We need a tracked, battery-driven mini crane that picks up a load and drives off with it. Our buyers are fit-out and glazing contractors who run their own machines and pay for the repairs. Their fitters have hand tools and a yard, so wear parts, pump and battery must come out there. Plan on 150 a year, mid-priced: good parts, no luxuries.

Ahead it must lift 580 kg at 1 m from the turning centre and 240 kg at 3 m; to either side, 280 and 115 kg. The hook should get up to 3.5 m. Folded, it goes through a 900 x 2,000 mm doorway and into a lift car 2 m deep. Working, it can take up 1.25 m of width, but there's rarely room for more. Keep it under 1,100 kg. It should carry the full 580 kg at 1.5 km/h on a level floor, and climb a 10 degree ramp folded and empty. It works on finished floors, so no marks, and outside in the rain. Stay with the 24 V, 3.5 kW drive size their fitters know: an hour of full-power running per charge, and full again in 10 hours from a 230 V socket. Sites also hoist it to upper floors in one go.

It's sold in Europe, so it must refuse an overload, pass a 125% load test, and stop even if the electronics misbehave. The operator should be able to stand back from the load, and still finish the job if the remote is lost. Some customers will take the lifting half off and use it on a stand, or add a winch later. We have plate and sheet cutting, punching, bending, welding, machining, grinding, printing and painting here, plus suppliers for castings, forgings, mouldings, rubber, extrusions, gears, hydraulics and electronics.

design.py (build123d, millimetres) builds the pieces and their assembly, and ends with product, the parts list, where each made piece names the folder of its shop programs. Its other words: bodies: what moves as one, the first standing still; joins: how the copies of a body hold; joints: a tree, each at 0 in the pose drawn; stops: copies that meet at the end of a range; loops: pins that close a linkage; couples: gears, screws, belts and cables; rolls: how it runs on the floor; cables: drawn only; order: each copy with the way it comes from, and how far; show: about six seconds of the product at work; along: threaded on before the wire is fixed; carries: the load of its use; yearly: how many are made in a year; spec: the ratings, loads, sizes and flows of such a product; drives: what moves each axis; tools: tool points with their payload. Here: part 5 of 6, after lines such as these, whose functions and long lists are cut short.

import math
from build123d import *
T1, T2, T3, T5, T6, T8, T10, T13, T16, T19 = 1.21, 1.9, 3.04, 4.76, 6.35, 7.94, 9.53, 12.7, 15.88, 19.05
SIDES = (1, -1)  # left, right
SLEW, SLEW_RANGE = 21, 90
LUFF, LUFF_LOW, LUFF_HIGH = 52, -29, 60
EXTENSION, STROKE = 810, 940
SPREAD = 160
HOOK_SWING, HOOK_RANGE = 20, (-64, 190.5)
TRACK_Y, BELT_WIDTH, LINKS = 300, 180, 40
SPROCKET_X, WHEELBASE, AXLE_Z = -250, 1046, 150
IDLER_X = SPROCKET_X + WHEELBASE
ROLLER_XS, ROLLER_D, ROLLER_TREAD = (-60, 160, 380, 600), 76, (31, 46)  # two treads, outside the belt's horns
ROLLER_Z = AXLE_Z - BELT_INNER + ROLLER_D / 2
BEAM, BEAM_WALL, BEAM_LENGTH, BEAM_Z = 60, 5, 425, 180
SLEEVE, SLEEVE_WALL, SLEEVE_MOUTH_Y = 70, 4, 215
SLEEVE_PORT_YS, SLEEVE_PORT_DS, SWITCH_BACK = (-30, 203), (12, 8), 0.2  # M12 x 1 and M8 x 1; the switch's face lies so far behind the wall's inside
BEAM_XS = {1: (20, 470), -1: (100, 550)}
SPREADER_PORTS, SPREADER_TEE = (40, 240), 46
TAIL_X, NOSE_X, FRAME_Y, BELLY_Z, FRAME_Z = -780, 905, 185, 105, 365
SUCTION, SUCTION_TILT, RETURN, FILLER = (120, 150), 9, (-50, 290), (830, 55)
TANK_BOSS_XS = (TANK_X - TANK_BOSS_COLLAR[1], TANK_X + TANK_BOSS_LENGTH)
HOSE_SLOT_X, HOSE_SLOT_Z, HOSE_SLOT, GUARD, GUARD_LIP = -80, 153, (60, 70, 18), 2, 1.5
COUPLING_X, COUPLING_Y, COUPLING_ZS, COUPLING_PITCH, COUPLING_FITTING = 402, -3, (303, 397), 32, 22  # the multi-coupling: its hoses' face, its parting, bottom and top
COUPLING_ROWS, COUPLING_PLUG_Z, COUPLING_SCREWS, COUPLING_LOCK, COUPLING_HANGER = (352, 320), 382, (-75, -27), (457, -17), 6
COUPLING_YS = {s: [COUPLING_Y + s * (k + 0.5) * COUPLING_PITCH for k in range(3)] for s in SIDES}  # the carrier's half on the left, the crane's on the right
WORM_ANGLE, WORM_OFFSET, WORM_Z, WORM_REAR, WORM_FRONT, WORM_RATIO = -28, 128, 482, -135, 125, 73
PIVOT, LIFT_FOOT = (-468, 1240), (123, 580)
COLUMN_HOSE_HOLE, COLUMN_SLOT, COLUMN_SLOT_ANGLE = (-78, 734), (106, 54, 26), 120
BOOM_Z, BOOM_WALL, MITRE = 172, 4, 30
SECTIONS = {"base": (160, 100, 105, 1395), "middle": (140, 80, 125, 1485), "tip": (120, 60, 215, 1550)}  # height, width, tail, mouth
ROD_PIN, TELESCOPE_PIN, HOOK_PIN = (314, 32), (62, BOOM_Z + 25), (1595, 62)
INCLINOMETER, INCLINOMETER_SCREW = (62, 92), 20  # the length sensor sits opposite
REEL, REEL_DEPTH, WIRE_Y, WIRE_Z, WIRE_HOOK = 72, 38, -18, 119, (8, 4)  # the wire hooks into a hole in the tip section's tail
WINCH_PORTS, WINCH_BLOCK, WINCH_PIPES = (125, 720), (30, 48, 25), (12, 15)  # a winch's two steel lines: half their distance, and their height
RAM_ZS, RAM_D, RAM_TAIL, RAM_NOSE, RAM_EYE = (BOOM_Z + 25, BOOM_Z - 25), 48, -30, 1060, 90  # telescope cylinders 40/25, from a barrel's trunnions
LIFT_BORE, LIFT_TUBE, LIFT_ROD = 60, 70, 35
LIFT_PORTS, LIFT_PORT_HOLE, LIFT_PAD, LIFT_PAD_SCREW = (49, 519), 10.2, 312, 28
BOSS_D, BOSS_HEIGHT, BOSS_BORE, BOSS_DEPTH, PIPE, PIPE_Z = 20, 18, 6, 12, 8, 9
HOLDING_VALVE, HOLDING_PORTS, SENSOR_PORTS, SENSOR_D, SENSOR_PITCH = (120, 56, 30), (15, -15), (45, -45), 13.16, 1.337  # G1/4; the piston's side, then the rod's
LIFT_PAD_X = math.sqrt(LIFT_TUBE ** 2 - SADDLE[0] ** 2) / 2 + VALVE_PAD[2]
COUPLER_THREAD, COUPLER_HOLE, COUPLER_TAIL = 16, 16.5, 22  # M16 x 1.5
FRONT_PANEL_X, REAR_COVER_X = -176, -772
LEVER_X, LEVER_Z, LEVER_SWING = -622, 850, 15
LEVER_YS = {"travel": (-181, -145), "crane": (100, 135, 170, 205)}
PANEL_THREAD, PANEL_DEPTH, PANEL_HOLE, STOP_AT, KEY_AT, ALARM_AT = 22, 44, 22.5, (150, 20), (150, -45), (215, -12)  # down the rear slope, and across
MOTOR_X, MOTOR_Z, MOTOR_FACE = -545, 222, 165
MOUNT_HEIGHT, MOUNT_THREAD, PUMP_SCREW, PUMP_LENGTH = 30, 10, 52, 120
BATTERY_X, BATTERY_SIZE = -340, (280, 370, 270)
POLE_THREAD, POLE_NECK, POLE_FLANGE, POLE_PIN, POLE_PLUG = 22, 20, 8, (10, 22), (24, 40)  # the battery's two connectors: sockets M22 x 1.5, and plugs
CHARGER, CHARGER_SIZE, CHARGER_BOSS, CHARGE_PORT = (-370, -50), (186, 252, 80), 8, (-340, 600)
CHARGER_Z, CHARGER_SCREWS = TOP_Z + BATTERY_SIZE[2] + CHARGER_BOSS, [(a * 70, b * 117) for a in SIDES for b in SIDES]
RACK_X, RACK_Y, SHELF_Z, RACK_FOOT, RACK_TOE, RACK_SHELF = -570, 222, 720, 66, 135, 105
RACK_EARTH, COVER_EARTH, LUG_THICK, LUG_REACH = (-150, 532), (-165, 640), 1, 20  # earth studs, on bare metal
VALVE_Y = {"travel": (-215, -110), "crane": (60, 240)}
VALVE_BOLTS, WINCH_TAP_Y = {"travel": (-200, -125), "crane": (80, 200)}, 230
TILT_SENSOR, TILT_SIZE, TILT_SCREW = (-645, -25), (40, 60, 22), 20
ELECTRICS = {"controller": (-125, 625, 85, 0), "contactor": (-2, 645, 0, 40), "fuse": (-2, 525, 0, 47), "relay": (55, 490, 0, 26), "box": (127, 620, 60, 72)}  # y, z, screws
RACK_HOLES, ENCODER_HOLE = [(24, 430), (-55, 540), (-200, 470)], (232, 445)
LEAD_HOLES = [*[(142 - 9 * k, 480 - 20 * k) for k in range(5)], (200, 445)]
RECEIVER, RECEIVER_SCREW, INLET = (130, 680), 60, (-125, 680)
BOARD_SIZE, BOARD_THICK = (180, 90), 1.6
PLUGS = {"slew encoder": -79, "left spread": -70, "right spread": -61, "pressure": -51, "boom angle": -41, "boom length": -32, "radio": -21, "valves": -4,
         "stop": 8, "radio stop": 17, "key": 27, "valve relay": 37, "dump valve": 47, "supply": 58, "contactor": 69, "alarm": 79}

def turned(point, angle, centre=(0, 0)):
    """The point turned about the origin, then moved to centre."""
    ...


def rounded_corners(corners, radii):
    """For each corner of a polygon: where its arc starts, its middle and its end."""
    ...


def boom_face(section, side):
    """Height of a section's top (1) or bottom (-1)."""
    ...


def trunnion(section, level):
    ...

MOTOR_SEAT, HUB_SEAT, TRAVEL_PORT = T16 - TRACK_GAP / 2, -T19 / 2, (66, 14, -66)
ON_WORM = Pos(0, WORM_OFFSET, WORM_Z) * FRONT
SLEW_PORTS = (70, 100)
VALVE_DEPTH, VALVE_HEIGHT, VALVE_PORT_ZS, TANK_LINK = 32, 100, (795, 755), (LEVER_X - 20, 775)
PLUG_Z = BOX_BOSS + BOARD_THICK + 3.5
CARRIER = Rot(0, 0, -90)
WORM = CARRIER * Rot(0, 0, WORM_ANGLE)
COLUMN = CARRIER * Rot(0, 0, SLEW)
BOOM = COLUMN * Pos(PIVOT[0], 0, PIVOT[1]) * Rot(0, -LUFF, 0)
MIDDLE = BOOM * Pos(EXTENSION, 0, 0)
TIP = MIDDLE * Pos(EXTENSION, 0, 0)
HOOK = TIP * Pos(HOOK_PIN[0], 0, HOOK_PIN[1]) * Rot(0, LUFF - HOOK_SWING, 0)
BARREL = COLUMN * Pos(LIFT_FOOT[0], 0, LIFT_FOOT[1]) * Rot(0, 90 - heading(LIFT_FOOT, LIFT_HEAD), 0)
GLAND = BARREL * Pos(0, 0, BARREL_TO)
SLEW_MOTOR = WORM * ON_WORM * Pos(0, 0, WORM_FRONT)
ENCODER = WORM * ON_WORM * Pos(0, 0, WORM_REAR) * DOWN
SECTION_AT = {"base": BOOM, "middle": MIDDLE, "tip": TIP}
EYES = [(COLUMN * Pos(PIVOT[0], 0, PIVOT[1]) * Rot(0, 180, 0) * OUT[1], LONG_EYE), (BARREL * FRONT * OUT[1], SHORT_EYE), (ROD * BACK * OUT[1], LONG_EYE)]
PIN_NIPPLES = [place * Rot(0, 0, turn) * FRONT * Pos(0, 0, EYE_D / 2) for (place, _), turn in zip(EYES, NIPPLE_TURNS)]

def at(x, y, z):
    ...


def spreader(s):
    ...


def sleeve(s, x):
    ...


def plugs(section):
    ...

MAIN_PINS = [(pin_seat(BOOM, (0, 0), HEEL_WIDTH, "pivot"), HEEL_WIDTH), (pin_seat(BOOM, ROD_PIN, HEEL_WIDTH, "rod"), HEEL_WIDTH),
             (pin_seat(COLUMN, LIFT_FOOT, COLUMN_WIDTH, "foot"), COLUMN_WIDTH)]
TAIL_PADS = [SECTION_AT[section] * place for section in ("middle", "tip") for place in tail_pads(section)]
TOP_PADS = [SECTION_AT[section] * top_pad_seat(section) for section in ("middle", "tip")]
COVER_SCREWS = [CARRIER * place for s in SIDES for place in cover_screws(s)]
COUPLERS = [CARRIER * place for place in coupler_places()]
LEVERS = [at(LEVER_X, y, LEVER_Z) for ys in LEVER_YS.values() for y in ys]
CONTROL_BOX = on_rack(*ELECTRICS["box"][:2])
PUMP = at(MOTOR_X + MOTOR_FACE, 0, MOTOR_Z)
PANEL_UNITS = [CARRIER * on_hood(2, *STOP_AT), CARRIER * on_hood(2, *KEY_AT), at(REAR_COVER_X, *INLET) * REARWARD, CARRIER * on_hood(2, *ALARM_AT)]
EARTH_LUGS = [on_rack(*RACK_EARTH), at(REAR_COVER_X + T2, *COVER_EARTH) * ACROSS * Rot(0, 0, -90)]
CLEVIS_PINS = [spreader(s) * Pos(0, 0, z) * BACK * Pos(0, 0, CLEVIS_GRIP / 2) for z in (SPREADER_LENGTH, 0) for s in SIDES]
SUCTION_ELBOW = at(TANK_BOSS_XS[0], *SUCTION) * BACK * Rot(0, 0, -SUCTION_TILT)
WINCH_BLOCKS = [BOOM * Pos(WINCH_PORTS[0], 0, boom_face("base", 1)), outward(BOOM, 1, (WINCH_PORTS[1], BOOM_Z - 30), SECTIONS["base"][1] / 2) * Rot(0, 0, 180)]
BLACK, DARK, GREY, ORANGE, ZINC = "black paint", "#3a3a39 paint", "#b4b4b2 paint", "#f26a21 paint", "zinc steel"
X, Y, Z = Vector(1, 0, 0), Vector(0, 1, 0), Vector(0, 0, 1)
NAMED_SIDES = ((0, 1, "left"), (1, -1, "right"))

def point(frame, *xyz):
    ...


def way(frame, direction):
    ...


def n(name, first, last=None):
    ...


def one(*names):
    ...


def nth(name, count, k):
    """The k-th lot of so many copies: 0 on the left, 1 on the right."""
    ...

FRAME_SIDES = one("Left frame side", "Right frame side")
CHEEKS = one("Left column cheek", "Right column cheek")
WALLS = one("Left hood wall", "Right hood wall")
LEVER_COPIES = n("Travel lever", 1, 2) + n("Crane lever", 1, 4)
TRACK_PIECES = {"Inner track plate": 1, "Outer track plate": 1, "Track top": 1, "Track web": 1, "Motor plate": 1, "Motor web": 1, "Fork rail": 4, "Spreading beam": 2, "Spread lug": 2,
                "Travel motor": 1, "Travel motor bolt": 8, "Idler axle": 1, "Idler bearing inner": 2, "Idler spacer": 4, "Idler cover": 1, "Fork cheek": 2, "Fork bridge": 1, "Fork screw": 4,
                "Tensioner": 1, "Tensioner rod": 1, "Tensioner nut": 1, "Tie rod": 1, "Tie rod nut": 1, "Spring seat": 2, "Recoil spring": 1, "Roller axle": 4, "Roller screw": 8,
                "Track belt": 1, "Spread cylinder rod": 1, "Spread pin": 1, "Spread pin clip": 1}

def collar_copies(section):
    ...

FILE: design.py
bodies = {
    "frame": one("Frame floor"),
    "slew worm": one("Slew worm", "Slew motor shaft", "Slew encoder hub"),
    "column": [*one("Slewing ring", "Column flange", "Column rear web", "Column front web", "Pivot tube", "Left column shroud", "Right column shroud", "Foot pin", "Pin nipple", "Column hose grommet"), *CHEEKS,
               *n("Shroud boss", 1, 4), *n("Shroud bolt", 1, 4), *n("Column screw", 1, 12), *n("Bush", 1, 2), "Keeper plate-3", *n("Keeper bolt", 5, 6)],
    "lift barrel": [*one("Lift cylinder barrel", "Lift cylinder cap", "Foot eye", "Valve pad", "Holding valve", "Cylinder gland", "Gland O-ring", "Rod seal", "Rod wiper"),
                    *n("Port boss", 1, 2), *n("Holding valve screw", 1, 2), *n("Pressure sensor", 1, 2), *n("Bush", 3, 4), "Pin nipple-2"],
    "lift rod": [*one("Lift cylinder rod", "Rod eye", "Piston", "Piston seal", "Piston O-ring", "Piston screw, thread lock"), *n("Guide ring", 1, 2), *n("Bush", 5, 6), "Pin nipple-3"],
    "boom": [*one("Base boom", "Heel back", "Heel web", "Winch tray", "Boom angle encoder", "Boom length sensor", "Base mouth pad", "First telescope rod", "Telescope pin"), *collar_copies("Base"), *n("Heel plate", 1, 2),
             *n("Angle encoder screw", 1, 2), *n("Slide plug", 1, 5), *n("Plug nut", 1, 5), *n("Mouth pad bolt", 1, 2), *n("Boom pin", 1, 2), *n("Keeper plate", 1, 2), *n("Keeper bolt", 1, 4),
             *n("Pin washer", 1, 2), *n("Pin bolt, thread lock", 1, 2), *n("Length sensor screw", 1, 2), *n("Winch port block", 1, 2)],
    "middle": [*one("Middle boom", "First telescope barrel", "Second telescope rod", "Middle mouth pad", "Middle top pad", "First barrel shoe"), *collar_copies("Middle"), *n("Slide plug", 6, 10), *n("Mouth pad bolt", 3, 4),
               *n("Plug nut", 6, 10), *n("Tail shim", 1, 3), *n("Tail pad", 1, 3), *n("Tail pad screw", 1, 6), *n("Top pad screw", 1, 4), *n("Trunnion pin", 1, 4), *n("Shoe screw", 1, 2)],
    "tip": [*one("Tip boom", "Head plate", "Second telescope barrel", "Hook pin", "Tip top pad", "Second barrel shoe"), *n("Head cheek", 1, 2), *n("Tail pad", 4, 6), *n("Tail pad screw", 7, 12), *n("Top pad screw", 5, 8),
            *n("Tail shim", 4, 6), *n("Tip trunnion pin", 1, 2), *n("Shoe screw", 3, 4), *n("Pin washer", 3, 4), *n("Pin bolt, thread lock", 3, 4)],
    "hook yoke": one("Hook yoke"),
    "hook": one("Hook"),
    **{f"lever {k + 1}": [copy] for k, copy in enumerate(LEVER_COPIES)},
}
for k, s, side in NAMED_SIDES:
    bodies[f"{side} track"] = [copy for name, count in TRACK_PIECES.items() for copy in nth(name, count, k)] + n("Hub cover screw", 2 * k + 2)
    bodies[f"{side} sprocket"] = nth("Travel hub", 1, k) + nth("Sprocket", 1, k) + nth("Sprocket screw", 8, k) + nth("Hub cover", 1, k) + n("Hub cover screw", 2 * k + 1)
    bodies[f"{side} idler"] = nth("Idler", 1, k) + nth("Idler bearing outer", 2, k) + nth("Idler circlip", 2, k) + nth("Idler seal", 2, k)
    bodies.update({f"{side} roller {i + 1}": [copy] for i, copy in enumerate(nth("Roller", 4, k))})


def joined(kind, firsts, seconds):
    return [[a, b, kind] for a in firsts for b in seconds]


def paired(kind, firsts, seconds):
    return [[a, b, kind] for a, b in zip(firsts, seconds)]


joins = [  # MAG fillet welds; the lift cylinder's cap has a full V weld, and the cylinder is proved at 270 bar
    *joined("weld", FRAME_SIDES, one("Frame floor", "Tail plate", "Tank bulkhead", "Nose plate", "Frame top") + n("Sleeve", 1, 4)),
    *joined("weld", one("Tank bulkhead", "Nose plate"), one("Frame floor", "Frame top")),
    *joined("weld", one("Frame floor"), one("Tail plate", "Tank baffle") + n("Spread lug", 5, 8)),
    *joined("weld", one("Tank baffle"), one("Tank bulkhead", "Nose plate")),
    *joined("weld", one("Tank bulkhead"), n("Tank boss", 1, 2)),
    *joined("weld", one("Frame top"), one("Tail plate") + n("Gusset", 1, 8) + n("Fender skirt", 1, 2) + n("Bolt pad", 1, 4) + n("Nose lug", 1, 2)),
    *joined("weld", n("Base rail", 1, 2), n("Base cross beam", 1, 2) + one("Front cross beam", "Ring plate")),
    *joined("weld", one("Ring plate"), n("Base cross beam", 1, 2) + one("Slew stop") + n("Lashing lug", 1, 2)),
    *paired("weld", n("Base foot", 1, 4), n("Base rail", 1, 2) * 2),
    *paired("weld", n("Base foot", 1, 4) * 2, n("Long deck post", 1, 4) + n("Foot bracket", 1, 4)),
    *paired("weld", n("Foot bracket", 1, 4), n("Base rail", 1, 2) * 2),
    *paired("weld", n("Base rail", 1, 2), n("Short deck post", 1, 2)),
    *joined("weld", one("Deck"), n("Deck rib", 1, 3) + n("Deck bracket", 1, 2)),
    *joined("weld", CHEEKS, one("Column flange", "Column rear web", "Column front web", "Pivot tube")),
    *joined("weld", one("Column flange"), one("Column rear web")),
    *joined("weld", one("Lift cylinder barrel"), one("Lift cylinder cap", "Valve pad") + n("Port boss", 1, 2)),
    *paired("weld", one("Lift cylinder cap", "Lift cylinder rod"), one("Foot eye", "Rod eye")),
    *joined("weld", n("Heel plate", 1, 2), one("Base boom", "Heel back", "Heel web")),
    *joined("weld", one("Base boom"), one("Winch tray") + n("Winch port block", 1, 2) + collar_copies("Base")),
    *joined("weld", one("Middle boom"), collar_copies("Middle")),
    *[join for section in ("Base", "Middle") for join in paired("weld", collar_copies(section)[:4], collar_copies(section)[4:] * 2)],
    *joined("weld", one("Tip boom"), n("Head cheek", 1, 2) + one("Head plate")),
    *joined("weld", one("Equipment rack"), n("Rack cheek", 1, 2)),
    *joined("weld", WALLS[:1], one("Coupler bracket")),
    *joined("weld", one("Handrail"), n("Handrail end", 1, 2)),
    *[join for k, name in enumerate(one("Pivot tube", "Foot eye", "Rod eye")) for join in joined("press", [name], nth("Bush", 2, k))],
]
for k, s, side in NAMED_SIDES:
    inner, outer, rails, box = nth("Inner track plate", 1, k), nth("Outer track plate", 1, k), nth("Fork rail", 4, k), nth("Track top", 1, k) + nth("Track web", 1, k)
    joins += [*joined("weld", [FRAME_SIDES[k]], nth("Gusset", 4, k) + nth("Bolt pad", 2, k) + nth("Spread lug", 2, 3 - k)),
              *joined("weld", [CHEEKS[k]], nth("Shroud boss", 2, k)), *joined("weld", [WALLS[k]], nth("Cleat", 8, k)),
              *joined("weld", inner, box + rails[2:] + nth("Motor plate", 1, k) + nth("Spreading beam", 2, k) + nth("Spread lug", 2, k)),
              *joined("weld", outer, box + rails[:2] + nth("Motor web", 1, k)), *joined("weld", nth("Motor plate", 1, k), box + nth("Motor web", 1, k)),
              *joined("press", nth("Idler", 1, k), nth("Idler bearing outer", 2, k) + nth("Idler seal", 2, k))]


def joint(name, kind, on, moves, place, axis, **more):
    return {"name": name, "type": kind, "on": on, "moves": moves, "at": point(place, 0, 0, 0), "axis": way(place, axis), **more}


def lift_length(luff):
    return math.dist(LIFT_FOOT, turned(ROD_PIN, luff, PIVOT))


def luffed(luff):
    """Joint values for a boom angle, with the hook plumb."""
    return {"lift stroke": lift_length(luff) - lift_length(LUFF), "hook swing": LUFF - luff - HOOK_SWING}


def pushed(travel=0, slew=0, luff=0, telescope=0, spread=0):
    """Joint values of the six levers."""
    return {f"lever {k + 1}": LEVER_SWING * value for k, value in enumerate((travel, travel, slew, luff, telescope, spread))}


DRAWN_IN = {"extension 1": -EXTENSION, "extension 2": -EXTENSION}
STOWED = {**DRAWN_IN, "hook swing": -35}  # the hook folds back as it meets the deck
LIFT_STROKE = [luffed(a)["lift stroke"] for a in (LUFF_LOW, LUFF_HIGH)]
joints = [
    joint("slew", "hinge", "frame", "column", COLUMN * Pos(0, 0, WORM_Z), Z, range=[-SLEW_RANGE - SLEW, SLEW_RANGE - SLEW]),
    joint("slew worm", "hinge", "frame", "slew worm", WORM * ON_WORM, Z),
    joint("luff", "hinge", "column", "boom", BOOM, -Y),  # from LUFF_LOW to LUFF_HIGH, between the ends of the lift stroke
    joint("lift barrel", "hinge", "column", "lift barrel", BARREL, -Y),
    joint("lift stroke", "slide", "lift barrel", "lift rod", GLAND, Z, range=LIFT_STROKE, after=STOWED),
    joint("extension 1", "slide", "boom", "middle", BOOM * Pos(SECTIONS["base"][3], 0, BOOM_Z), X, range=[-EXTENSION, STROKE - EXTENSION]),
    joint("extension 2", "slide", "middle", "tip", MIDDLE * Pos(SECTIONS["middle"][3], 0, BOOM_Z), X, range=[-EXTENSION, STROKE - EXTENSION]),
    joint("hook swing", "hinge", "tip", "hook yoke", HOOK, -Y, range=list(HOOK_RANGE), holds_by="load"),
    joint("hook swivel", "hinge", "hook yoke", "hook", HOOK * Pos(0, 0, -55), Z, holds_by="load"),
    # The levers keep no setting: each valve's centring spring brings its lever back to 0
    *[joint(f"lever {k + 1}", "hinge", "frame", f"lever {k + 1}", place, Y, range=[-LEVER_SWING, LEVER_SWING], holds_by=[copy, "Travel valve-1" if k < 2 else "Crane valve-1"])
      for k, (place, copy) in enumerate(zip(LEVERS, LEVER_COPIES))],
]
stops = [{"joint": f"lever {k + 1}", "at": s * LEVER_SWING, "between": [copy, "Travel valve-1" if k < 2 else "Crane valve-1"]} for k, copy in enumerate(LEVER_COPIES) for s in SIDES]
stops += [{"joint": f"extension {k + 1}", "at": end, "between": one(f"{name} telescope rod", f"{name} telescope barrel")} for k, name in enumerate(("First", "Second")) for end in (-EXTENSION, STROKE - EXTENSION)]
stops += [{"joint": "lift stroke", "at": end, "between": one("Piston", name)} for end, name in zip(LIFT_STROKE, ("Lift cylinder cap", "Cylinder gland"))]
stops += [{"joint": "hook swing", "at": end, "between": one(*pair)} for end, pair in zip(HOOK_RANGE, (("Hook", "Tip boom"), ("Hook yoke", "Head plate")))]
couples = [{"follows": "slew worm", "drive": "slew", "ratio": WORM_RATIO, "between": one("Slew worm", "Slewing ring"), "unit": True}]
# Cylinders are rated pushing at 150 bar, with peaks at the 180 bar relief; pulling, those for the spread give 13 kN and the telescope's 11 kN
# One valve section works both telescope cylinders: the sequence valve runs the first to the end of its stroke before the second, out and in
drives = [  # motors are rated by their gearing
    {"joint": "slew", "by": one("Slew motor", "Slew motor shaft"), "rated": 1500, "peak": 2500, "speed": 8, "brake": True},
    {"joint": "lift stroke", "by": one("Lift cylinder barrel", "Lift cylinder rod"), "rated": 42000, "peak": 50000, "speed": 32, "brake": True},  # luffs at 6 degrees a second
    {"joint": "extension 1", "by": one("First telescope rod", "First telescope barrel"), "rated": 18000, "peak": 22000, "speed": 80, "brake": True},
    {"joint": "extension 2", "by": one("Second telescope rod", "Second telescope barrel"), "rated": 18000, "peak": 22000, "speed": 80, "brake": True},
]
for k, s, side in NAMED_SIDES:
    track, ram = f"{side} track", nth("Spread cylinder barrel", 1, k) + nth("Spread cylinder rod", 1, k)
    joints += [joint(f"{side} spread", "slide", "frame", track, at(BEAM_XS[s][0], 0, BEAM_Z), s * Y, range=[0, SPREAD]),
               joint(f"{side} drive", "hinge", track, f"{side} sprocket", at(SPROCKET_X, s * TRACK_Y, AXLE_Z), Y),
               joint(f"{side} idler", "hinge", track, f"{side} idler", at(IDLER_X, s * TRACK_Y, AXLE_Z), Y),
               *[joint(f"{side} roller {i + 1}", "hinge", track, f"{side} roller {i + 1}", at(x, s * TRACK_Y, ROLLER_Z), Y) for i, x in enumerate(ROLLER_XS)]]
    stops += [{"joint": f"{side} spread", "at": end, "between": ram} for end in (0, SPREAD)]
    couples += [{"follows": f"{side} idler", "drive": f"{side} drive", "between": nth("Idler", 1, k) + nth("Sprocket", 1, k), "belt": f"Track belt-{k + 1}"}]
    drives += [{"joint": f"{side} spread", "by": ram, "rated": 18000, "peak": 22000, "speed": 30, "brake": False},  # pushing; it pulls 13 kN, and closing takes 6 to 10
               {"joint": f"{side} drive", "by": nth("Travel motor", 1, k) + nth("Travel hub", 1, k), "rated": 400, "peak": 600, "speed": 252, "brake": True}]


def put(names, direction=None, travel=60, frame=CARRIER):
    names = [names] if isinstance(names, str) else names
    return {"put": names} if direction is None else {"put": names, "from": way(frame, direction), "travel": travel}


def led(names, *moves, frame=CARRIER):
    """Put in by several straight moves, given from its place outward."""
    return {"put": [names] if isinstance(names, str) else names, "path": [[round(v * move.length, 3) for v in way(frame, move)] for move in moves]}


def each(names, places, travel=40):
    """Screws and plugs, each along the z of its own place."""
    return [put(name, Z, travel, place) for name, place in zip(names, places)]


def group(name, *steps):
    return {"group": name, "steps": list(steps)}


def idler_wheel(k, out):
    """The inner side first; the axle slides through the inner rings."""
    clips, inner, outer, spacers, seals = [nth(name, count, k) for name, count in (("Idler circlip", 2), ("Idler bearing inner", 2), ("Idler bearing outer", 2), ("Idler spacer", 4), ("Idler seal", 2))]
    return [put(nth("Idler", 1, k)), put(clips[0], -out), put(clips[1], out), put([inner[0], outer[0]], -out), put(nth("Idler axle", 1, k), out, 140), put(spacers[0], out, 100), put(spacers[2], out, 100),
            put([inner[1], outer[1]], out, 80), put(seals[0], -out), put(seals[1], out), put(spacers[1], -out), put(spacers[3], out)]


def clevis_steps(k, *further):
    return [led(f"Spread pin-{k + 1}", 55 * Z, *further, frame=CLEVIS_PINS[k]), put(f"Spread pin clip-{k + 1}", Z, 30)]


def track_unit(k, s, side):
    out, own = s * Y, lambda name, count=1: nth(name, count, k)
    rails, seats = own("Fork rail", 4), own("Spring seat", 2)
    return group(
        f"{side} track unit", put(own("Inner track plate")), put(own("Motor plate") + rails[2:], out), put(own("Track web") + own("Motor web"), out, 100),
        put(own("Spreading beam", 2) + own("Spread lug", 2), -out),
        group(f"{side} outer plate", put(own("Outer track plate")), put(rails[:2], -out)), put(f"@{side} outer plate", out, 80), put(own("Track top"), Z),
        put(own("Travel motor") + own("Travel hub"), out, 200), put(own("Travel motor bolt", 8), -out), put(own("Sprocket"), out, 120), put(own("Sprocket screw", 8), out),
        group(f"{side} recoil unit",
              put(own("Tensioner") + own("Tensioner rod")), put(own("Tie rod"), X), put(seats[0], X, 380), put(own("Recoil spring"), X, 380), put(seats[1], X, 100),
              put(own("Fork bridge"), X, 80), put(own("Tie rod nut"), X), group(f"{side} idler wheel", *idler_wheel(k, out)),
              put(own("Fork cheek", 2)[0], Y), put(own("Fork screw", 4)[:2], Y), put(f"@{side} idler wheel", -Y, 130), put(own("Fork cheek", 2)[1], -Y), put(own("Fork screw", 4)[2:], -Y)),
        put(f"@{side} recoil unit", X, 820), put(own("Tensioner nut"), -X, 40),
        *[put([axle, roller], -Z, 80) for axle, roller in zip(own("Roller axle", 4), own("Roller", 4))], put(own("Roller screw", 8)[:4], Y), put(own("Roller screw", 8)[4:], -Y),
        put(own("Spread cylinder barrel") + own("Spread cylinder rod"), -out), *clevis_steps(k),
        {"put": own("Track belt"), "in_place": "wound"}, put(own("Hub cover") + own("Idler cover"), out), put(own("Hub cover screw", 2), out))


def collar_steps(section, frame):
    *sides, top, bottom = collar_copies(section)
    return [put(top, Z, 30, frame), put(bottom, -Z, 30, frame), *both_sides(sides, 30, frame)]


def pad_steps(k, section):
    stacks = [(TOP_PADS[k], f"{section} top pad-1", nth("Top pad screw", 4, k)),
              *[(TAIL_PADS[i], f"Tail shim-{i + 1}", f"Tail pad-{i + 1}", nth("Tail pad screw", 2, i)) for i in range(3 * k, 3 * k + 3)]]
    return [put(names, Z, 20, place) for place, *stack in stacks for names in stack]


def mouth_steps(k, section):
    frame = SECTION_AT[section]
    steps = [put(f"{section.title()} mouth pad-1", X, 100, frame), put(nth("Mouth pad bolt", 2, k), -Z, 30, frame)]
    for plug, nut, place in zip(nth("Slide plug", 5, k), nth("Plug nut", 5, k), plugs(section)):
        steps += [group(plug.lower(), put(plug), put(nut, -Z, 30, place)), put(f"@{plug.lower()}", Z, 30, place)]
    return steps


def ram_steps(k, name):
    """A telescope cylinder takes its shoe, and slides in from the tail."""
    title = f"{name.lower()} telescope cylinder"
    return [group(title, put(one(f"{name} telescope barrel", f"{name} telescope rod")), put(f"{name} barrel shoe-1", X, 30, BOOM), put(nth("Shoe screw", 2, k), X, 30, BOOM)),
            put(f"@{title}", -X, 1130, BOOM)]


def both_sides(names, travel=40, frame=CARRIER):
    """The first half of the copies from the left, the second from the right."""
    half = len(names) // 2
    return [put(names[:half], Y, travel, frame), put(names[half:], -Y, travel, frame)]


def hood_side(k, s, side, welded=(), fitted=()):
    return [group(f"{side} hood side", put(WALLS[k]), put(nth("Cleat", 8, k), -s * Y), *welded, put(nth("Hood rim", 1, k), s * Y), put(nth("Rim screw", 7, k), -s * Y), *fitted),
            put(f"@{side} hood side", s * Y, 100), put(nth("Wall bolt", 3, k), Z, 20)]


def bush_steps(k):
    place = EYES[k][0]
    return [put(f"Bush-{2 * k + 1}", Z, 40, place), put(f"Bush-{2 * k + 2}", -Z, 40, place), put(f"Pin nipple-{k + 1}", Z, 20, PIN_NIPPLES[k])]


def pin_steps(k, pin):
    place = MAIN_PINS[k][0]
    return [put(pin, -Z, 140, place), led(f"Keeper plate-{k + 1}", 8 * X, 40 * Z, frame=place), put(nth("Keeper bolt", 2, k), Z, 20, place)]


TRUNNION_PINS, PIN_BOLTS = n("Trunnion pin", 1, 4) + n("Tip trunnion pin", 1, 2), n("Pin bolt, thread lock", 1, 4)
order = [
    put("Frame floor-1"), *both_sides(FRAME_SIDES), group("bulkhead", put("Tank bulkhead-1"), put(n("Tank boss", 1, 2), -X)), put("@bulkhead", Z, 280),
    put(one("Tail plate") + n("Spread lug", 5, 8), Z, 280), put(n("Sleeve", 1, 4), Y, 430), put("Nose plate-1", X), put("Tank baffle-1", Z, 280),
    put("Frame top-1", Z), put(n("Bolt pad", 1, 4), -Z, 40), *both_sides(n("Gusset", 1, 8), 100), *both_sides(n("Fender skirt", 1, 2)), put(n("Nose lug", 1, 2), Z),
    *both_sides(one("Left ballast", "Right ballast"), 100), put(n("Ballast bolt", 1, 3), -Y, 90), put(n("Ballast bolt", 4, 6), Y, 90),
    # The tank is wiped clean through its hatch before its fittings go in
    put("Oil level gauge-1", X), put(n("Gauge screw", 1, 2), X), led("Suction elbow-1", -20 * X, -40 * Y, 300 * Z), led("Suction strainer-1", 20 * X, -55 * Y, 280 * Z),
    led("Return filter-1", -20 * X, 150 * Z), led("Return pipe-1", 20 * X, 250 * Z), put("Drain plug-1", -Z, 20),
    put("Tank gasket-1", Z), put("Tank lid-1", Z), put(n("Tank lid bolt", 1, 10) + one("Filler breather"), Z), *both_sides(n("Frame hose grommet", 1, 2), 20),
    put(n("Spread switch", 1, 2) + n("Inner sleeve nipple", 1, 2), Z, 200), put(n("Sleeve nipple", 1, 4), Z, 20),
    group("pump set", put("Pump motor-1"), put("Gear pump-1", X), put(n("Pump screw", 1, 2), X), put(n("Motor mount", 1, 4), -Z), put(n("Pump motor bolt", 1, 4), Z)),
    put("@pump set", -X, 560), put(n("Motor mount screw", 1, 4), -Z, 20), put(n("Tail ballast", 1, 2), -X, 100), put(n("Tail bolt", 1, 4), -X, 100),
    group("crane base", put(n("Base cross beam", 1, 2) + one("Front cross beam")), *both_sides(n("Base rail", 1, 2)), put(one("Ring plate") + n("Base foot", 1, 4), Z),
          put(one("Slew stop") + n("Lashing lug", 1, 2) + n("Long deck post", 1, 4) + n("Short deck post", 1, 2) + n("Foot bracket", 1, 4), Z),
          put(one("Crane coupling", "Carrier coupling"), Z, 130), put(n("Coupling bolt", 1, 2), Z),
          put(one("Slew housing", "Slewing ring", "Slew worm"), Z), put(n("Slew housing bolt", 1, 10), -Z, 80), put(one("Slew motor", "Slew motor shaft"), Z, 60, SLEW_MOTOR),
          *[led(f"Slew motor screw-{k + 1}", 32 * Z, 100 * s * Y, frame=SLEW_MOTOR) for k, s, _ in NAMED_SIDES], put(one("Slew encoder", "Slew encoder hub"), Z, 30, ENCODER), put(n("Encoder screw", 1, 2), Z, 90, ENCODER)),
    put("@crane base", Z, 100), led(n("Base bolt", 1, 2), 50 * Z, 200 * Y), put(n("Base bolt", 3, 8), Z), put(n("Base nut", 1, 8), -Z, 30),
    *[step for k, s, side in NAMED_SIDES for step in (track_unit(k, s, side), put(f"@{side} track unit", s * Y, 480), *clevis_steps(k + 2, 47 * X, -100 * Y, -55 * Z, -300 * Y))],
    group("rack", put("Equipment rack-1"), *both_sides(n("Rack cheek", 1, 2)), put("Earth lug-1", -X), put("Earth screw-1", -X), put(n("Large grommet", 1, 3) + n("Small grommet", 1, 6), X, 20),
          put("Tilt sensor-1", Z), put(n("Tilt sensor screw", 1, 2), Z), put(one("Travel valve") + LEVER_COPIES[:2], Z), put(one("Crane valve") + LEVER_COPIES[2:], Z), put(n("Valve bolt", 1, 4), -Z),
          put(one("Motor controller", "Contactor", "Main fuse", "Valve relay", "Control box"), -X, 120), put(n("Electrics screw", 1, 12), -X), put("Limiter board-1", -X), put(n("Board screw", 1, 6), -X),
          put("Control box lid-1", -X), put(n("Lid screw", 1, 4), -X)),
    put("@rack", Z), put(n("Rack bolt", 1, 4), Z, 15),
    # Battery and charger slide in from the right, so that they come out under the hood with the right wall off and both plugs drawn
    group("battery", put("Battery-1"), put(one("Plus supply socket", "Minus supply socket"), -X, 30), put("Charger-1", Z), put(n("Charger screw", 1, 4), Z)),
    put("@battery", -Y, 520), put(n("Battery bolt", 1, 4), Z), put(one("Plus supply plug", "Minus supply plug"), -X, POLE_PIN[1] + 4),
    *hood_side(*NAMED_SIDES[0], [put("Coupler bracket-1", -Y, 30)], each(n("Hose coupler", 1, 8), COUPLERS) + [put(nut, -Z, 20, place) for nut, place in zip(n("Coupler nut", 1, 8), COUPLERS)]),
    group("front panel", put("Front panel-1"), put("Panel grommet-1", -X, 20)), led("@front panel", 14 * Z, -600 * Y), *hood_side(*NAMED_SIDES[1]),
    *[led(nth("Hood screw", 8, k)[4:6], 30 * X, 200 * s * Y) for k, s, _ in NAMED_SIDES],
    group("rear cover", put("Rear cover-1"), put(one("Radio receiver", "Mains inlet"), -X), put(n("Receiver screw", 1, 2) + ["Panel nut-3"], X),
          put("Earth screw-2", -X), put("Earth lug-2", X), put("Earth nut-1", X)), put("@rear cover", -X), put(n("Hood screw", 7, 8) + n("Hood screw", 15, 16), -X),
    group("hood", put("Hood-1"), put(one("Emergency stop button", "Key switch", "Overload alarm"), Z, 60, PANEL_UNITS[0]), put(n("Panel nut", 1, 2) + ["Panel nut-4"], -Z, 60, PANEL_UNITS[0])), put("@hood", Z, 620),
    *[put([f"Hood screw-{i + 1}", f"Hood screw-{i + 9}"], Z, 20, COVER_SCREWS[i]) for i in range(4)],
    *both_sides(n("Side panel", 1, 2)), *both_sides(n("Side panel screw", 1, 8)),
    group("handrail", put("Handrail-1"), *both_sides(n("Handrail end", 1, 2))), put("@handrail", Z), *both_sides(n("Handrail screw", 1, 2)),
    group("deck", put("Deck-1"), put(n("Deck rib", 1, 3) + n("Deck bracket", 1, 2), -Z)), led("@deck", 90 * Z, 1100 * X), put(n("Deck washer", 1, 6), Z), put(n("Deck screw", 1, 6), Z),
    group("column", put("Column flange-1"), put(CHEEKS[0], Z), put(one("Column rear web", "Column front web"), -Y, 100, COLUMN), put(CHEEKS[1], -Y, 100, COLUMN), put("Pivot tube-1", Y, 110, COLUMN),
          *both_sides(n("Shroud boss", 1, 4), 30, COLUMN), put("Column hose grommet-1", Y, 20, COLUMN), *bush_steps(0)),
    put("@column", Z), put(n("Column screw", 1, 5) + n("Column screw", 7, 11), Z, 35), led(["Column screw-6", "Column screw-12"], 35 * Z, -35 * X, -300 * Y, frame=COLUMN),

    group("boom", put("Base boom-1"), put("Heel plate-1", Y, 30, BOOM), put(one("Heel back", "Heel web"), -Y, 110, BOOM), put("Heel plate-2", -Y, 30, BOOM), put("Winch tray-1", -Z, 30, BOOM), *collar_steps("Base", BOOM),
          *each(n("Winch port block", 1, 2), WINCH_BLOCKS), led("Boom angle encoder-1", -5 * Y, -200 * Z, frame=BOOM), put(n("Angle encoder screw", 1, 2), Y, 30, BOOM),
          led("Boom length sensor-1", 5 * Y, -200 * Z, frame=BOOM), put(n("Length sensor screw", 1, 2), -Y, 30, BOOM),
          group("middle section", put("Middle boom-1"), *collar_steps("Middle", BOOM),
                group("tip section", put("Tip boom-1"), put("Head plate-1", X, 30, BOOM), *both_sides(n("Head cheek", 1, 2), 30, BOOM),
                      *ram_steps(1, "Second"), *both_sides(TRUNNION_PINS[4:], 30, BOOM), *pad_steps(1, "Tip")),
                put("@tip section", X, 1450, BOOM), *both_sides(TRUNNION_PINS[2:4], 30, BOOM), *ram_steps(0, "First"),
                *both_sides(TRUNNION_PINS[:2], 30, BOOM), *pad_steps(0, "Middle"), *mouth_steps(1, "middle")),
          put("@middle section", X, 1450, BOOM), *mouth_steps(0, "base"), put("Telescope pin-1", Y, 130, BOOM), *both_sides(n("Pin washer", 1, 2), 20, BOOM), *both_sides(PIN_BOLTS[:2], 30, BOOM),
          put(one("Hook yoke", "Hook"), -Z, 80, HOOK), put("Hook pin-1", Y, 90, BOOM), *both_sides(n("Pin washer", 3, 4), 20, BOOM), *both_sides(PIN_BOLTS[2:], 30, BOOM)),
    put("@boom", Z, 150), *pin_steps(0, "Boom pin-1"),
    group("lift cylinder", put("Lift cylinder barrel-1"), put(n("Port boss", 1, 2) + one("Valve pad"), X, 30, BARREL),
          put("Lift cylinder cap-1", -Z, 30, BARREL), put("Foot eye-1", -Z, 30, BARREL), *bush_steps(1),
          group("rod", put("Lift cylinder rod-1"), put("Rod eye-1", Z, 30, BARREL), *bush_steps(2),
                group("gland", put("Cylinder gland-1"), put(one("Gland O-ring", "Rod seal"), -Z, 40, BARREL), put("Rod wiper-1", Z, 30, BARREL)), put("@gland", -Z, 120, BARREL),
                group("piston", put("Piston-1"), put("Piston seal-1", -Z, 40, BARREL), put("Guide ring-2", -Z, 30, BARREL), put(["Guide ring-1", "Piston O-ring-1"], Z, 30, BARREL)),
                put("@piston", -Z, 30, BARREL), put("Piston screw, thread lock-1", -Z, 70, BARREL)),
          put("@rod", Z, 140, BARREL), put("Holding valve-1", X, 30, BARREL), put(n("Holding valve screw", 1, 2), X, 50, BARREL), put(n("Pressure sensor", 1, 2), Y, 30, BARREL)),
    put("@lift cylinder", Vector(1, 0, 0.2), 250, COLUMN), *pin_steps(2, "Foot pin-1"), *pin_steps(1, "Boom pin-2"),
    *both_sides(one("Left column shroud", "Right column shroud"), 40, COLUMN), *both_sides(n("Shroud bolt", 1, 4), 30, COLUMN),
]

# Oil: tank, strainer, pump, travel bank (180 bar relief and dump valve), crane bank, return filter, tank.
#   Both pump stages give 29 l/min up to 55 bar (10.7 N m); above that the small one gives 10 l/min: 11.2 N m at 150 bar, of the motor's 11.9.
#   At the relief it takes 13.3 N m and 196 A. The rated load is luffed with 116 bar and 5.4 l/min; port reliefs keep the travel motors to 150 bar.
#   A pressure link and a tank link join the banks, so relief and dump flow pass the crane sections by.
#   Each section feeds its motor or cylinder by two hoses; the second telescope cylinder is fed from the first, and each has its own holding valve.
#   The crane's six hoses and the leads of its four sensors part at the multi-coupling, and the slew encoder's lead at its plug, so that the crane lifts off.
#   Slew, luff and telescope are teed to the upper six couplers, from which long hoses feed the crane's half of the coupling when it stands on legs.
#   The lower two give pressure and return for a winch's valve, whose hoses join the boom's two steel lines; the tank is topped up through the return.
# Supply rails
#   25.6 V, 250 A peak: battery, its two 250 A connectors, main fuse, contactor, motor controller; three 50 mm2 phases to the pump motor (3.5 kW).
#   25.6 V, 3 A: control fuse, key switch, limiter board, which feeds the receiver, the sensors, the alarm and the electronics of the CAN units.
#     With contactor (0.36 A), dump valve (0.85 A) and valve relay (0.08 A) on, it carries 2.0 A, and 2.3 A at 29.2 V.
#   25.6 V, 15 A: valve fuse, valve relay, and by 1.5 mm2 leads the proportional solenoids of both banks: 1.16 A a section, 8 A for all six at 29.2 V.
#     The leads of both rails have a minus core, which returns by the fuse holder's stud to the controller's minus terminal.
#   25.6 V, safe: from the 3 A rail through the stop button and the receiver's stop relay in series, to the contactor and the dump valve.
#     Key at "levers": its changeover contact bridges the receiver's relay, and the valve relay stays off, so that the radio moves nothing.
#     Key at "radio": that contact feeds the valve relay's coil from the safe rail instead; a spool that moves without a command dumps the oil.
#   5 V, 0.1 A: the board's regulator, for its controller and CAN transceiver.
#   230 V, 4 A: inlet to the charger, with earth, and earth leads to the rack and the rear cover; 29.2 V, 25 A from the charger to the battery. No drive is fed from the mains.
# Limiter board
#   Inputs, 4-20 mA: slew encoder, boom angle encoder, boom length sensor, and the lift cylinder's two pressure sensors, on a lead of three cores.
#   Switched inputs: the two spread switches, the safe rail and the key's "radio".
#   Outputs, low-side MOSFETs: contactor coil, dump valve, overload alarm. A watchdog resets the controller, which turns them off.
#   CAN with supply: the receiver; the crane bank, the travel bank, the tilt sensor and the motor controller in a row. The banks report the position of each spool.
#   Angle and length give the radius. The piston's pressure, less 0.66 of the rod side's, gives the hook's load, also while it is lowered.
#   The alarm sounds at 90% of the chart; at 100% only moves that lessen the moment remain.
#   The dump valve is shut only while every spool that is off centre, by lever or by radio, stands for a move that is allowed; any other stops the oil until it is let go.
# Load chart, kg at 1, 2 and 3 m radius, on level ground
#   Both tracks fully spread. Within 25 degrees of ahead: 580, 380, 240. 25 to 50 degrees: 420, 280, 175, and from there it falls evenly. 70 to 90 degrees: 280, 180, 115.
#     It travels with a load only within 25 degrees of ahead.
#     The boom's length caps these. Ahead: 580 only drawn in, 450 with one section out, and with both out 320 at 1.5 m, 290 at 2 m and 260 at 2.5 m.
#   A track not fully spread. Within 3 degrees of ahead: 580, 380, 240. Further round: no load, and the empty boom slews to 25 degrees only.
#   The tracks are drawn in only with the hook empty and the boom within 3 degrees of ahead. On slopes over 3 degrees it travels only with the boom stowed.
# When the oil pressure is gone, the worm, the lift and telescope holding valves and the travel brakes hold; the spread cylinders stay on their shut spools.
# Hoses and cables
HOSE, LEAD, VALVE_LEAD, SHEATH, EARTH = 11, 5, 7, "black rubber", "green plastic"
BEND = 3.6  # diameters


def cable(d, *legs, finish=SHEATH):
    """Each leg is (body, frame, corner, corner, ...), laid with round bends; between two legs it hangs free."""
    through = []
    for body, frame, *corners in legs:
        corners = [Vector(c) for c in corners]
        ways = [(b - a).normalized() for a, b in zip(corners, corners[1:])]
        arcs = rounded_corners(corners, [0, *[BEND * d] * (len(corners) - 2), 0])
        for (start, middle, end), before, after in zip(arcs, [ways[0], *ways], [*ways, ways[-1]]):
            for place, direction in ((start, before), (middle, before + after), (end, after)):
                if place is not None and not (through and math.dist(through[-1][1], point(frame, place)) < 0.5):
                    through.append([body, point(frame, place), way(frame, direction)])
    return {"d": d, "finish": finish, "through": through}


def fixed(*corners):
    return ("frame", CARRIER, *corners)


def in_carrier(frame, *xyz):
    return tuple(point(CARRIER.inverse() * frame, *xyz))


def valve_run(y, level, lane, d=HOSE):
    """From a section's upper (0) or lower (1) port down through the pump bay, and forward in its lane."""
    x, z = LEVER_X + VALVE_DEPTH + 8, VALVE_PORT_ZS[level]
    drop = x + BEND * d + 28 * (1 - level)
    return [(x, y, z), (drop, y, z), (drop, y, 680), (drop, lane, 500), (drop, lane, LANE_ZS[level])]


def take_off(row, y, level):
    """From a coupler's tail back past the battery, and up to a tee on a section's port."""
    tail, bend = [in_carrier(COUPLERS[2 * row + level], 0, 0, -COUPLER_TAIL - d) for d in (0, 15)]
    x, z, lane, aside = -410 + 40 * row, VALVE_PORT_ZS[level], tail[1], y + 17.5 * level
    return cable(HOSE, fixed(tail, bend, (x, lane, bend[2]), (x - 60, lane, z), *[(-490, aside, z)] * (row > 0), (-535, aside, z), (LEVER_X + VALVE_DEPTH + 8, y, z)))


def plug_run(name, z):
    """From a plug of the limiter board down to z."""
    x, y, top = in_carrier(CONTROL_BOX, PLUGS[name], -BOARD_SIZE[1] / 2, PLUG_Z)
    return [(x, y, top), (x, y, z)]


def sensor_run(name, k):
    """From a plug through the rack, down the pump bay and forward under the frame's top."""
    (x, _, _), (y, z) = plug_run(name, 0)[0], LEAD_HOLES[k]
    return [*plug_run(name, 550), (x - 8, y, 508), (x - 8, y, z), (RACK_X + 20, y, z), (RACK_X + 20, y, LEAD_Z)]


def coupling_end(y, z):
    """From a fitting of the multi-coupling straight back."""
    return [(COUPLING_X - COUPLING_FITTING - d, y, z) for d in (0, 20)]


def coupled(valve_y, level, lane, port, crane, *legs):
    """A hose that parts at the multi-coupling: the carrier's from its valve forward, and the crane's back from the mating port."""
    carrier = fixed(*valve_run(valve_y, level, lane), (260, lane, LANE_ZS[level]), *coupling_end(COUPLING_YS[1][port], COUPLING_ROWS[level])[::-1])
    return [cable(HOSE, carrier), cable(HOSE, fixed(*coupling_end(COUPLING_YS[-1][2 - port], COUPLING_ROWS[1 - level]), *crane), *legs)]


def carrier_lead(name, k):
    """From the board forward to the multi-coupling's plug."""
    return cable(LEAD, fixed(*sensor_run(name, k), (200, LEAD_HOLES[k][0], LEAD_Z), (260, 120 - 12 * k, LEAD_Z + 3), *coupling_end(COUPLING_YS[1][1] + 7 * (3 - k), COUPLING_PLUG_Z)[::-1]))


def crane_lead(k, bore, *legs):
    """From the multi-coupling's plug back, and up through the slewing ring at bore."""
    back = -8 - 10 * k
    return cable(LEAD, fixed(*coupling_end(COUPLING_YS[-1][1] + 9 - 6 * k, COUPLING_PLUG_Z), (190, back, LEAD_Z), (150, back, LEAD_Z), (70, bore[1], LEAD_Z), (*bore, LEAD_Z), (*bore, 400)), *legs)


def pressure_leg(port):
    z = LIFT_PAD - port
    return ("lift barrel", BARREL, (30, 96, z - 25), (HOLDING_X, 96, z), (HOLDING_X, 73, z))


def rear_run(name, z, x):
    """From a plug down to z, and back to x."""
    run = plug_run(name, z)
    return [*run, (x, run[1][1], z)]


def face(name, depth, y=0, z=0):
    """On a unit of the rack, so far behind the rack and off the unit's middle."""
    return (RACK_X - T5 - depth, ELECTRICS[name][0] + y, ELECTRICS[name][1] + z)


def behind_hood(k, y, z):
    """From the contacts of the stop button (0) or the key switch (1) down behind the shelf to z."""
    start, bend = [in_carrier(PANEL_UNITS[k], -x, y, 8 - PANEL_DEPTH) for x in (8, 75)]
    return [start, bend, (bend[0], bend[1], z)]


LANE_ZS, LEAD_Z, BORE_XS = (343, 325), 357, (-14, 14)
TRAVEL_YS, (TELESCOPE_Y, LUFF_Y, SLEW_Y, SPREAD_Y) = LEVER_YS["travel"], LEVER_YS["crane"]
BANK_YS = (VALVE_Y["travel"][1] + 8, VALVE_Y["crane"][0] - 8)
PUMP_IN, PUMP_OUT = in_carrier(PUMP, PUMP_LENGTH + 12, 0, -22), in_carrier(PUMP, 55, -22, 58)
PIPE_X, HOLDING_X = LIFT_TUBE / 2 + PIPE_Z, LIFT_PAD_X + HOLDING_VALVE[2] / 2
CHARGER_END = (CHARGER[1] - CHARGER_SIZE[1] / 2 + 18, CHARGER_Z + 26)
TERMINAL_X = BATTERY_X - BATTERY_SIZE[0] / 2 - POLE_FLANGE - POLE_PLUG[1]
cables = [
    cable(26, fixed(in_carrier(SUCTION_ELBOW, 0, -45, 25), in_carrier(SUCTION_ELBOW, 0, -144, 25), (-50, 0, 129), (-200, *PUMP_IN[1:]), PUMP_IN)),
    cable(15, fixed(PUMP_OUT, (*PUMP_OUT[:2], 340), (-510, PUMP_OUT[1], 340), (-510, PUMP_OUT[1], VALVE_PORT_ZS[0]), (LEVER_X, PUMP_OUT[1], VALVE_PORT_ZS[0]), (LEVER_X, BANK_YS[0], VALVE_PORT_ZS[0]))),
    cable(15, fixed(*[(LEVER_X, y, VALVE_PORT_ZS[1]) for y in BANK_YS])),
    cable(15, fixed(*[(TANK_LINK[0], y, TANK_LINK[1]) for y in BANK_YS])),
    cable(15, fixed((LEVER_X, BANK_YS[1], VALVE_PORT_ZS[0]), (LEVER_X, -3, VALVE_PORT_ZS[0]), (-510, -3, VALVE_PORT_ZS[0]), (-510, -3, 340), (-300, -3, 340), (-190, *RETURN), (TANK_BOSS_XS[0] - 142, *RETURN))),
]
for level, s in enumerate(SIDES):
    z, bore = LANE_ZS[level], BORE_XS[level]
    for k, side_sign, side in NAMED_SIDES:
        lane, x, port = (-90, -112)[k], HOSE_SLOT_X - 12 * s * side_sign, AXLE_Z + s * TRAVEL_PORT[1]
        turn = [(x, lane, z), (x, 20, z - 50), (x, 20 + 30 * level, port)] if k == 0 else [(-220, lane, z), (x, lane, z - 20), (x, lane, port)]
        cables.append(cable(13, fixed(*valve_run(TRAVEL_YS[1 - k], level, lane, 13), *turn, (x, side_sign * (FRAME_Y - 18), port)),
                            (f"{side} track", CARRIER, *[(end, side_sign * (TRACK_Y + TRAVEL_PORT[2]), port) for end in (x - 67, SPROCKET_X + TRAVEL_PORT[0])])))
    back = LANE_ZS[1 - level]
    port, below = [in_carrier(SLEW_MOTOR, x, 0, SLEW_PORTS[level]) for x in (50, WORM_Z - back)]
    tee, far_tee = [in_carrier(spreader(side), 0, -SPREADER_TEE, SPREADER_PORTS[1 - level]) for side in SIDES]
    valve, ram, pipe = LIFT_PAD - HOLDING_PORTS[level], TELESCOPE_PIN[0] - 11 * s, LIFT_PAD - s * (HOLDING_VALVE[0] / 2 + 22)
    slot = (COLUMN_HOSE_HOLE[0] + 6 * s, 0, COLUMN_HOSE_HOLE[1] - 10 * s - 10)
    top, side = boom_face("base", 1) + WINCH_PIPES[1], SECTIONS["base"][1] / 2 + WINCH_PIPES[1]
    across, height = s * WINCH_PIPES[0], BOOM_Z - 30 - s * WINCH_PIPES[0]
    cables += [
        *coupled(SLEW_Y, level, 75, 2, [(below[0] + 55, below[1], back), below, port]),
        cable(HOSE, fixed(*valve_run(SPREAD_Y, level, 90), *([(tee[0], 90, z)], [(125, 90, z), (185, 70, 262), (185, -60, 262), (*tee[:2], 275)])[level], tee)),
        cable(PIPE, fixed(*[(tee[0] + d, tee[1], tee[2] - 12) for d in (8, 40)], *([(tee[0] + 40, tee[1], 276)], [(385, -125, 262), (385, far_tee[1], 262)])[level], (*far_tee[:2], 276 - 14 * level), far_tee)),
        *coupled(LUFF_Y, level, 60, 1, [(190, -8, back), (110, 14, back), (bore, 14, back), (bore, 14, 400)],
                 ("column", COLUMN, (bore, 14, 545), (bore, 14, 575), (bore - 43, 0, 660), slot, (slot[0], 52, slot[2])),
                 ("lift barrel", BARREL, (22, 98, valve - 42), (HOLDING_X, 98, valve), (HOLDING_X, 50, valve))),
        *coupled(TELESCOPE_Y, level, 45, 0, [(190, -24, back), (110, -14, back), (bore, -14, back), (bore, -14, 400)],
                 ("column", COLUMN, (bore, -14, 545), (bore, -14, 575), (bore - 122, -20, 815 - 6 * s), (-420 - 8 * s, 4, 1166 - 8 * s), (-420 - 8 * s, 4, 1230)),
                 ("boom", BOOM, (ram, 4, 90), (ram, 4, TELESCOPE_PIN[1] - 55))),
        cable(10, ("boom", BOOM, (WINCH_PORTS[0] + WINCH_BLOCK[0] / 2, across, top), (330 - 10 * s, across, top), (430 - 20 * s, side, top), (560 - 20 * s, side, height),
                   (WINCH_PORTS[1] - WINCH_BLOCK[0] / 2, side, height)), finish=BLACK),
        cable(PIPE, ("lift barrel", BARREL, (PIPE_X, 0, LIFT_PORTS[level] + s * BOSS_D / 2), (PIPE_X, 0, pipe - 50 * s), (LIFT_PAD_X + 12, 0, pipe - 15 * s), (LIFT_PAD_X + 12, 0, pipe)), finish=ZINC),
        *[take_off(row, y, level) for row, y in ((3, TELESCOPE_Y), (2, LUFF_Y), (1, SLEW_Y), (0, WINCH_TAP_Y))],
        cable(5, ("middle", MIDDLE, *[(trunnion("middle", 0)[0] - x, 22 * s, height) for x, height in ((30, 186), (50, 186), (50, RAM_ZS[1]), (17, RAM_ZS[1]))]), finish=ZINC),
    ]
cables += [
    cable(12, fixed((TERMINAL_X, *RACK_HOLES[0]), (face("fuse", 46)[0], *RACK_HOLES[0]), face("fuse", 46, 8, -36)), finish="red rubber"),
    cable(12, fixed(face("fuse", 40, 0, 36), face("contactor", 40, 0, -30)), finish="red rubber"),
    cable(12, fixed(face("contactor", 40, -25), face("controller", 40, 75, 20)), finish="red rubber"),
    cable(12, fixed((TERMINAL_X, *RACK_HOLES[1]), (-686, *RACK_HOLES[1]), face("controller", 111, 60, 5), face("controller", 65, 60, 5))),
    *[cable(12, fixed(face("controller", 65, y, -35), face("controller", 135, y, -35), face("controller", 135, y, -110 + y / 2), (-660, y + 15, 425 + y / 2), (-646, y + 15, 355), (-646, y + 15, MOTOR_Z + 100)), finish="orange rubber")
      for y in (-45, -25, -5)],
    cable(8, fixed((CHARGE_PORT[0], *CHARGER_END), (CHARGE_PORT[0], -228, CHARGER_END[1]), *[(CHARGE_PORT[0], y, CHARGE_PORT[1]) for y in (-228, -BATTERY_SIZE[1] / 2 - 8)])),
    cable(8, fixed(in_carrier(PANEL_UNITS[2], 0, 0, -PANEL_DEPTH), (-695, *INLET), (-695, RACK_HOLES[2][0], 640), (-695, *RACK_HOLES[2]), (-530, *RACK_HOLES[2]),
                   (-400, -228, RACK_HOLES[2][1]), (-400, -228, CHARGER_END[1]), (-400, *CHARGER_END))),
    cable(LEAD, fixed(face("fuse", 40, -16, 28), face("controller", 40, 75, -55))),
    cable(3, fixed(in_carrier(PANEL_UNITS[2], 9.5, 0, 6 - PANEL_DEPTH), in_carrier(PANEL_UNITS[2], 24, 0, 6 - PANEL_DEPTH), (-725, -215, 660), (-725, -215, RACK_EARTH[1]),
                   *[in_carrier(EARTH_LUGS[0], x, 0, 2.6) for x in (LUG_REACH + 35, LUG_REACH)]), finish=EARTH),
    cable(3, fixed(*[in_carrier(PANEL_UNITS[2], 0, -y, 6 - PANEL_DEPTH) for y in (9.5, 90)], *[in_carrier(EARTH_LUGS[1], x, 0, 2.6) for x in (LUG_REACH + 30, LUG_REACH)]), finish=EARTH),
    cable(LEAD, fixed(*behind_hood(1, -5, 545), (-670, -2, 545), face("fuse", 58, 0, 20))),
    cable(LEAD, fixed(*behind_hood(1, 0, 600), (-715, 20, 560), *rear_run("supply", 530, -690)[::-1])),
    cable(LEAD, fixed(*behind_hood(1, 5, 625), (-700, 60, 580), *rear_run("key", 530, -690)[::-1])),
    cable(LEAD, fixed(*plug_run("valve relay", ELECTRICS["relay"][1]), face("relay", PLUG_Z, 15))),
    cable(VALVE_LEAD, fixed(face("fuse", 20, 16, -28), face("relay", 20, -15, 7))),
    cable(VALVE_LEAD, fixed(face("relay", 35), face("relay", 75), (-722, SLEW_Y, ELECTRICS["relay"][1]), *[(x, SLEW_Y, 765) for x in (-722, LEVER_X - VALVE_DEPTH - 38)])),
    cable(LEAD, fixed(*behind_hood(0, 0, 640), (-706, 98, 590), *rear_run("stop", 540, -706)[::-1])),
    cable(LEAD, fixed(*rear_run("contactor", 540, -660), (-660, 65, 600), face("contactor", 85), face("contactor", 60))),
    cable(LEAD, fixed(*rear_run("radio", 540, -735), (-735, RECEIVER[0] + 4, RECEIVER[1]), (REAR_COVER_X, RECEIVER[0] + 4, RECEIVER[1]))),
    cable(LEAD, fixed(*rear_run("radio stop", 540, -735), (-735, RECEIVER[0] - 4, RECEIVER[1]), (REAR_COVER_X, RECEIVER[0] - 4, RECEIVER[1]))),
    cable(LEAD, fixed(*behind_hood(3, 0, 620), (-748, 54, 570), *rear_run("alarm", 520, -748)[::-1])),
    cable(LEAD, fixed(*rear_run("valves", 540, -718), (-718, TELESCOPE_Y, 765), (LEVER_X - VALVE_DEPTH - 38, TELESCOPE_Y, 765))),
    cable(LEAD, fixed(*rear_run("dump valve", 545, -670), (-670, 87, 700), (-690, -100, 700), (-715, -145, 715), (-715, -145, 760), (LEVER_X - VALVE_DEPTH - 38, -145, 760))),
    *[cable(d, fixed(*[(LEVER_X - VALVE_DEPTH - 19, y, z) for y in (LEVER_YS["crane"][0] - 15, LEVER_YS["travel"][1] + 15)])) for d, z in ((LEAD, 790), (VALVE_LEAD, 770))],
    cable(LEAD, fixed(*[(TILT_SENSOR[0] - 12, y, SHELF_Z + 12) for y in (VALVE_Y["travel"][1], TILT_SENSOR[1] - TILT_SIZE[1] / 2)])),
    cable(LEAD, fixed(*[(x, TILT_SENSOR[1], SHELF_Z + 12) for x in (TILT_SENSOR[0] - TILT_SIZE[0] / 2, -710)], face("controller", 135, 40, 45), face("controller", 65, 40, 45))),
    cable(LEAD, fixed(*sensor_run("slew encoder", 5)[:-2], (-540, *LEAD_HOLES[5]), (-470, *ENCODER_HOLE), (-150, *ENCODER_HOLE), in_carrier(ENCODER, WORM_Z - ENCODER_HOLE[1], -35, 47), in_carrier(ENCODER, 14, -35, 47))),
    *[cable(LEAD, fixed(*sensor_run(f"{side} spread", k), (-40, LEAD_HOLES[k][0], LEAD_Z), (x, LEAD_HOLES[k][0], 280), (x, y, 280), (x, y, z)))
      for k, s, side in NAMED_SIDES for x, y, z in [in_carrier(sleeve(s, BEAM_XS[s][0]), 0, SLEEVE_PORT_YS[0], SLEEVE / 2 + 35)]],
    *[carrier_lead(name, k) for k, name in enumerate(("pressure", "boom angle", "boom length"), 2)],
    crane_lead(0, (-4, 34), ("column", COLUMN, (5, 30, 545), (5, 30, 590), (-54, 30, 704), (-54, 60, 704)), pressure_leg(SENSOR_PORTS[0])),
    crane_lead(1, (5, 29), ("column", COLUMN, (14, 30, 545), (14, 30, 590), (-77, 30, 762), (-77, 60, 762)), pressure_leg(SENSOR_PORTS[1])),
    crane_lead(2, (-7, 25), ("column", COLUMN, (-5, 30, 545), (-5, 30, 580), (-95, 30, 690), (-135, 28, 770), (-400, 25, 1142)),
               ("boom", BOOM, (62, 25, 30), (62, 36, 50), (62, 36, INCLINOMETER[1] - 28))),
    crane_lead(3, (0, -31), ("column", COLUMN, (0, -32, 545), (0, -32, 580), (-95, -34, 690), (-135, -34, 770), (-400, -28, 1142)),
               ("boom", BOOM, (62, -28, 20), (62, -28, INCLINOMETER[1] - REEL / 2))),
    cable(1, ("boom", BOOM, *[(INCLINOMETER[0] + REEL / 2 + d, WIRE_Y, WIRE_Z) for d in (6, 20)]),
          ("tip", TIP, *[(SECTIONS["tip"][2] + x, WIRE_Y, z) for x, z in ((-10, WIRE_Z), (WIRE_HOOK[0], WIRE_Z), (WIRE_HOOK[0], boom_face("tip", -1)))]), finish="stainless steel"),
]
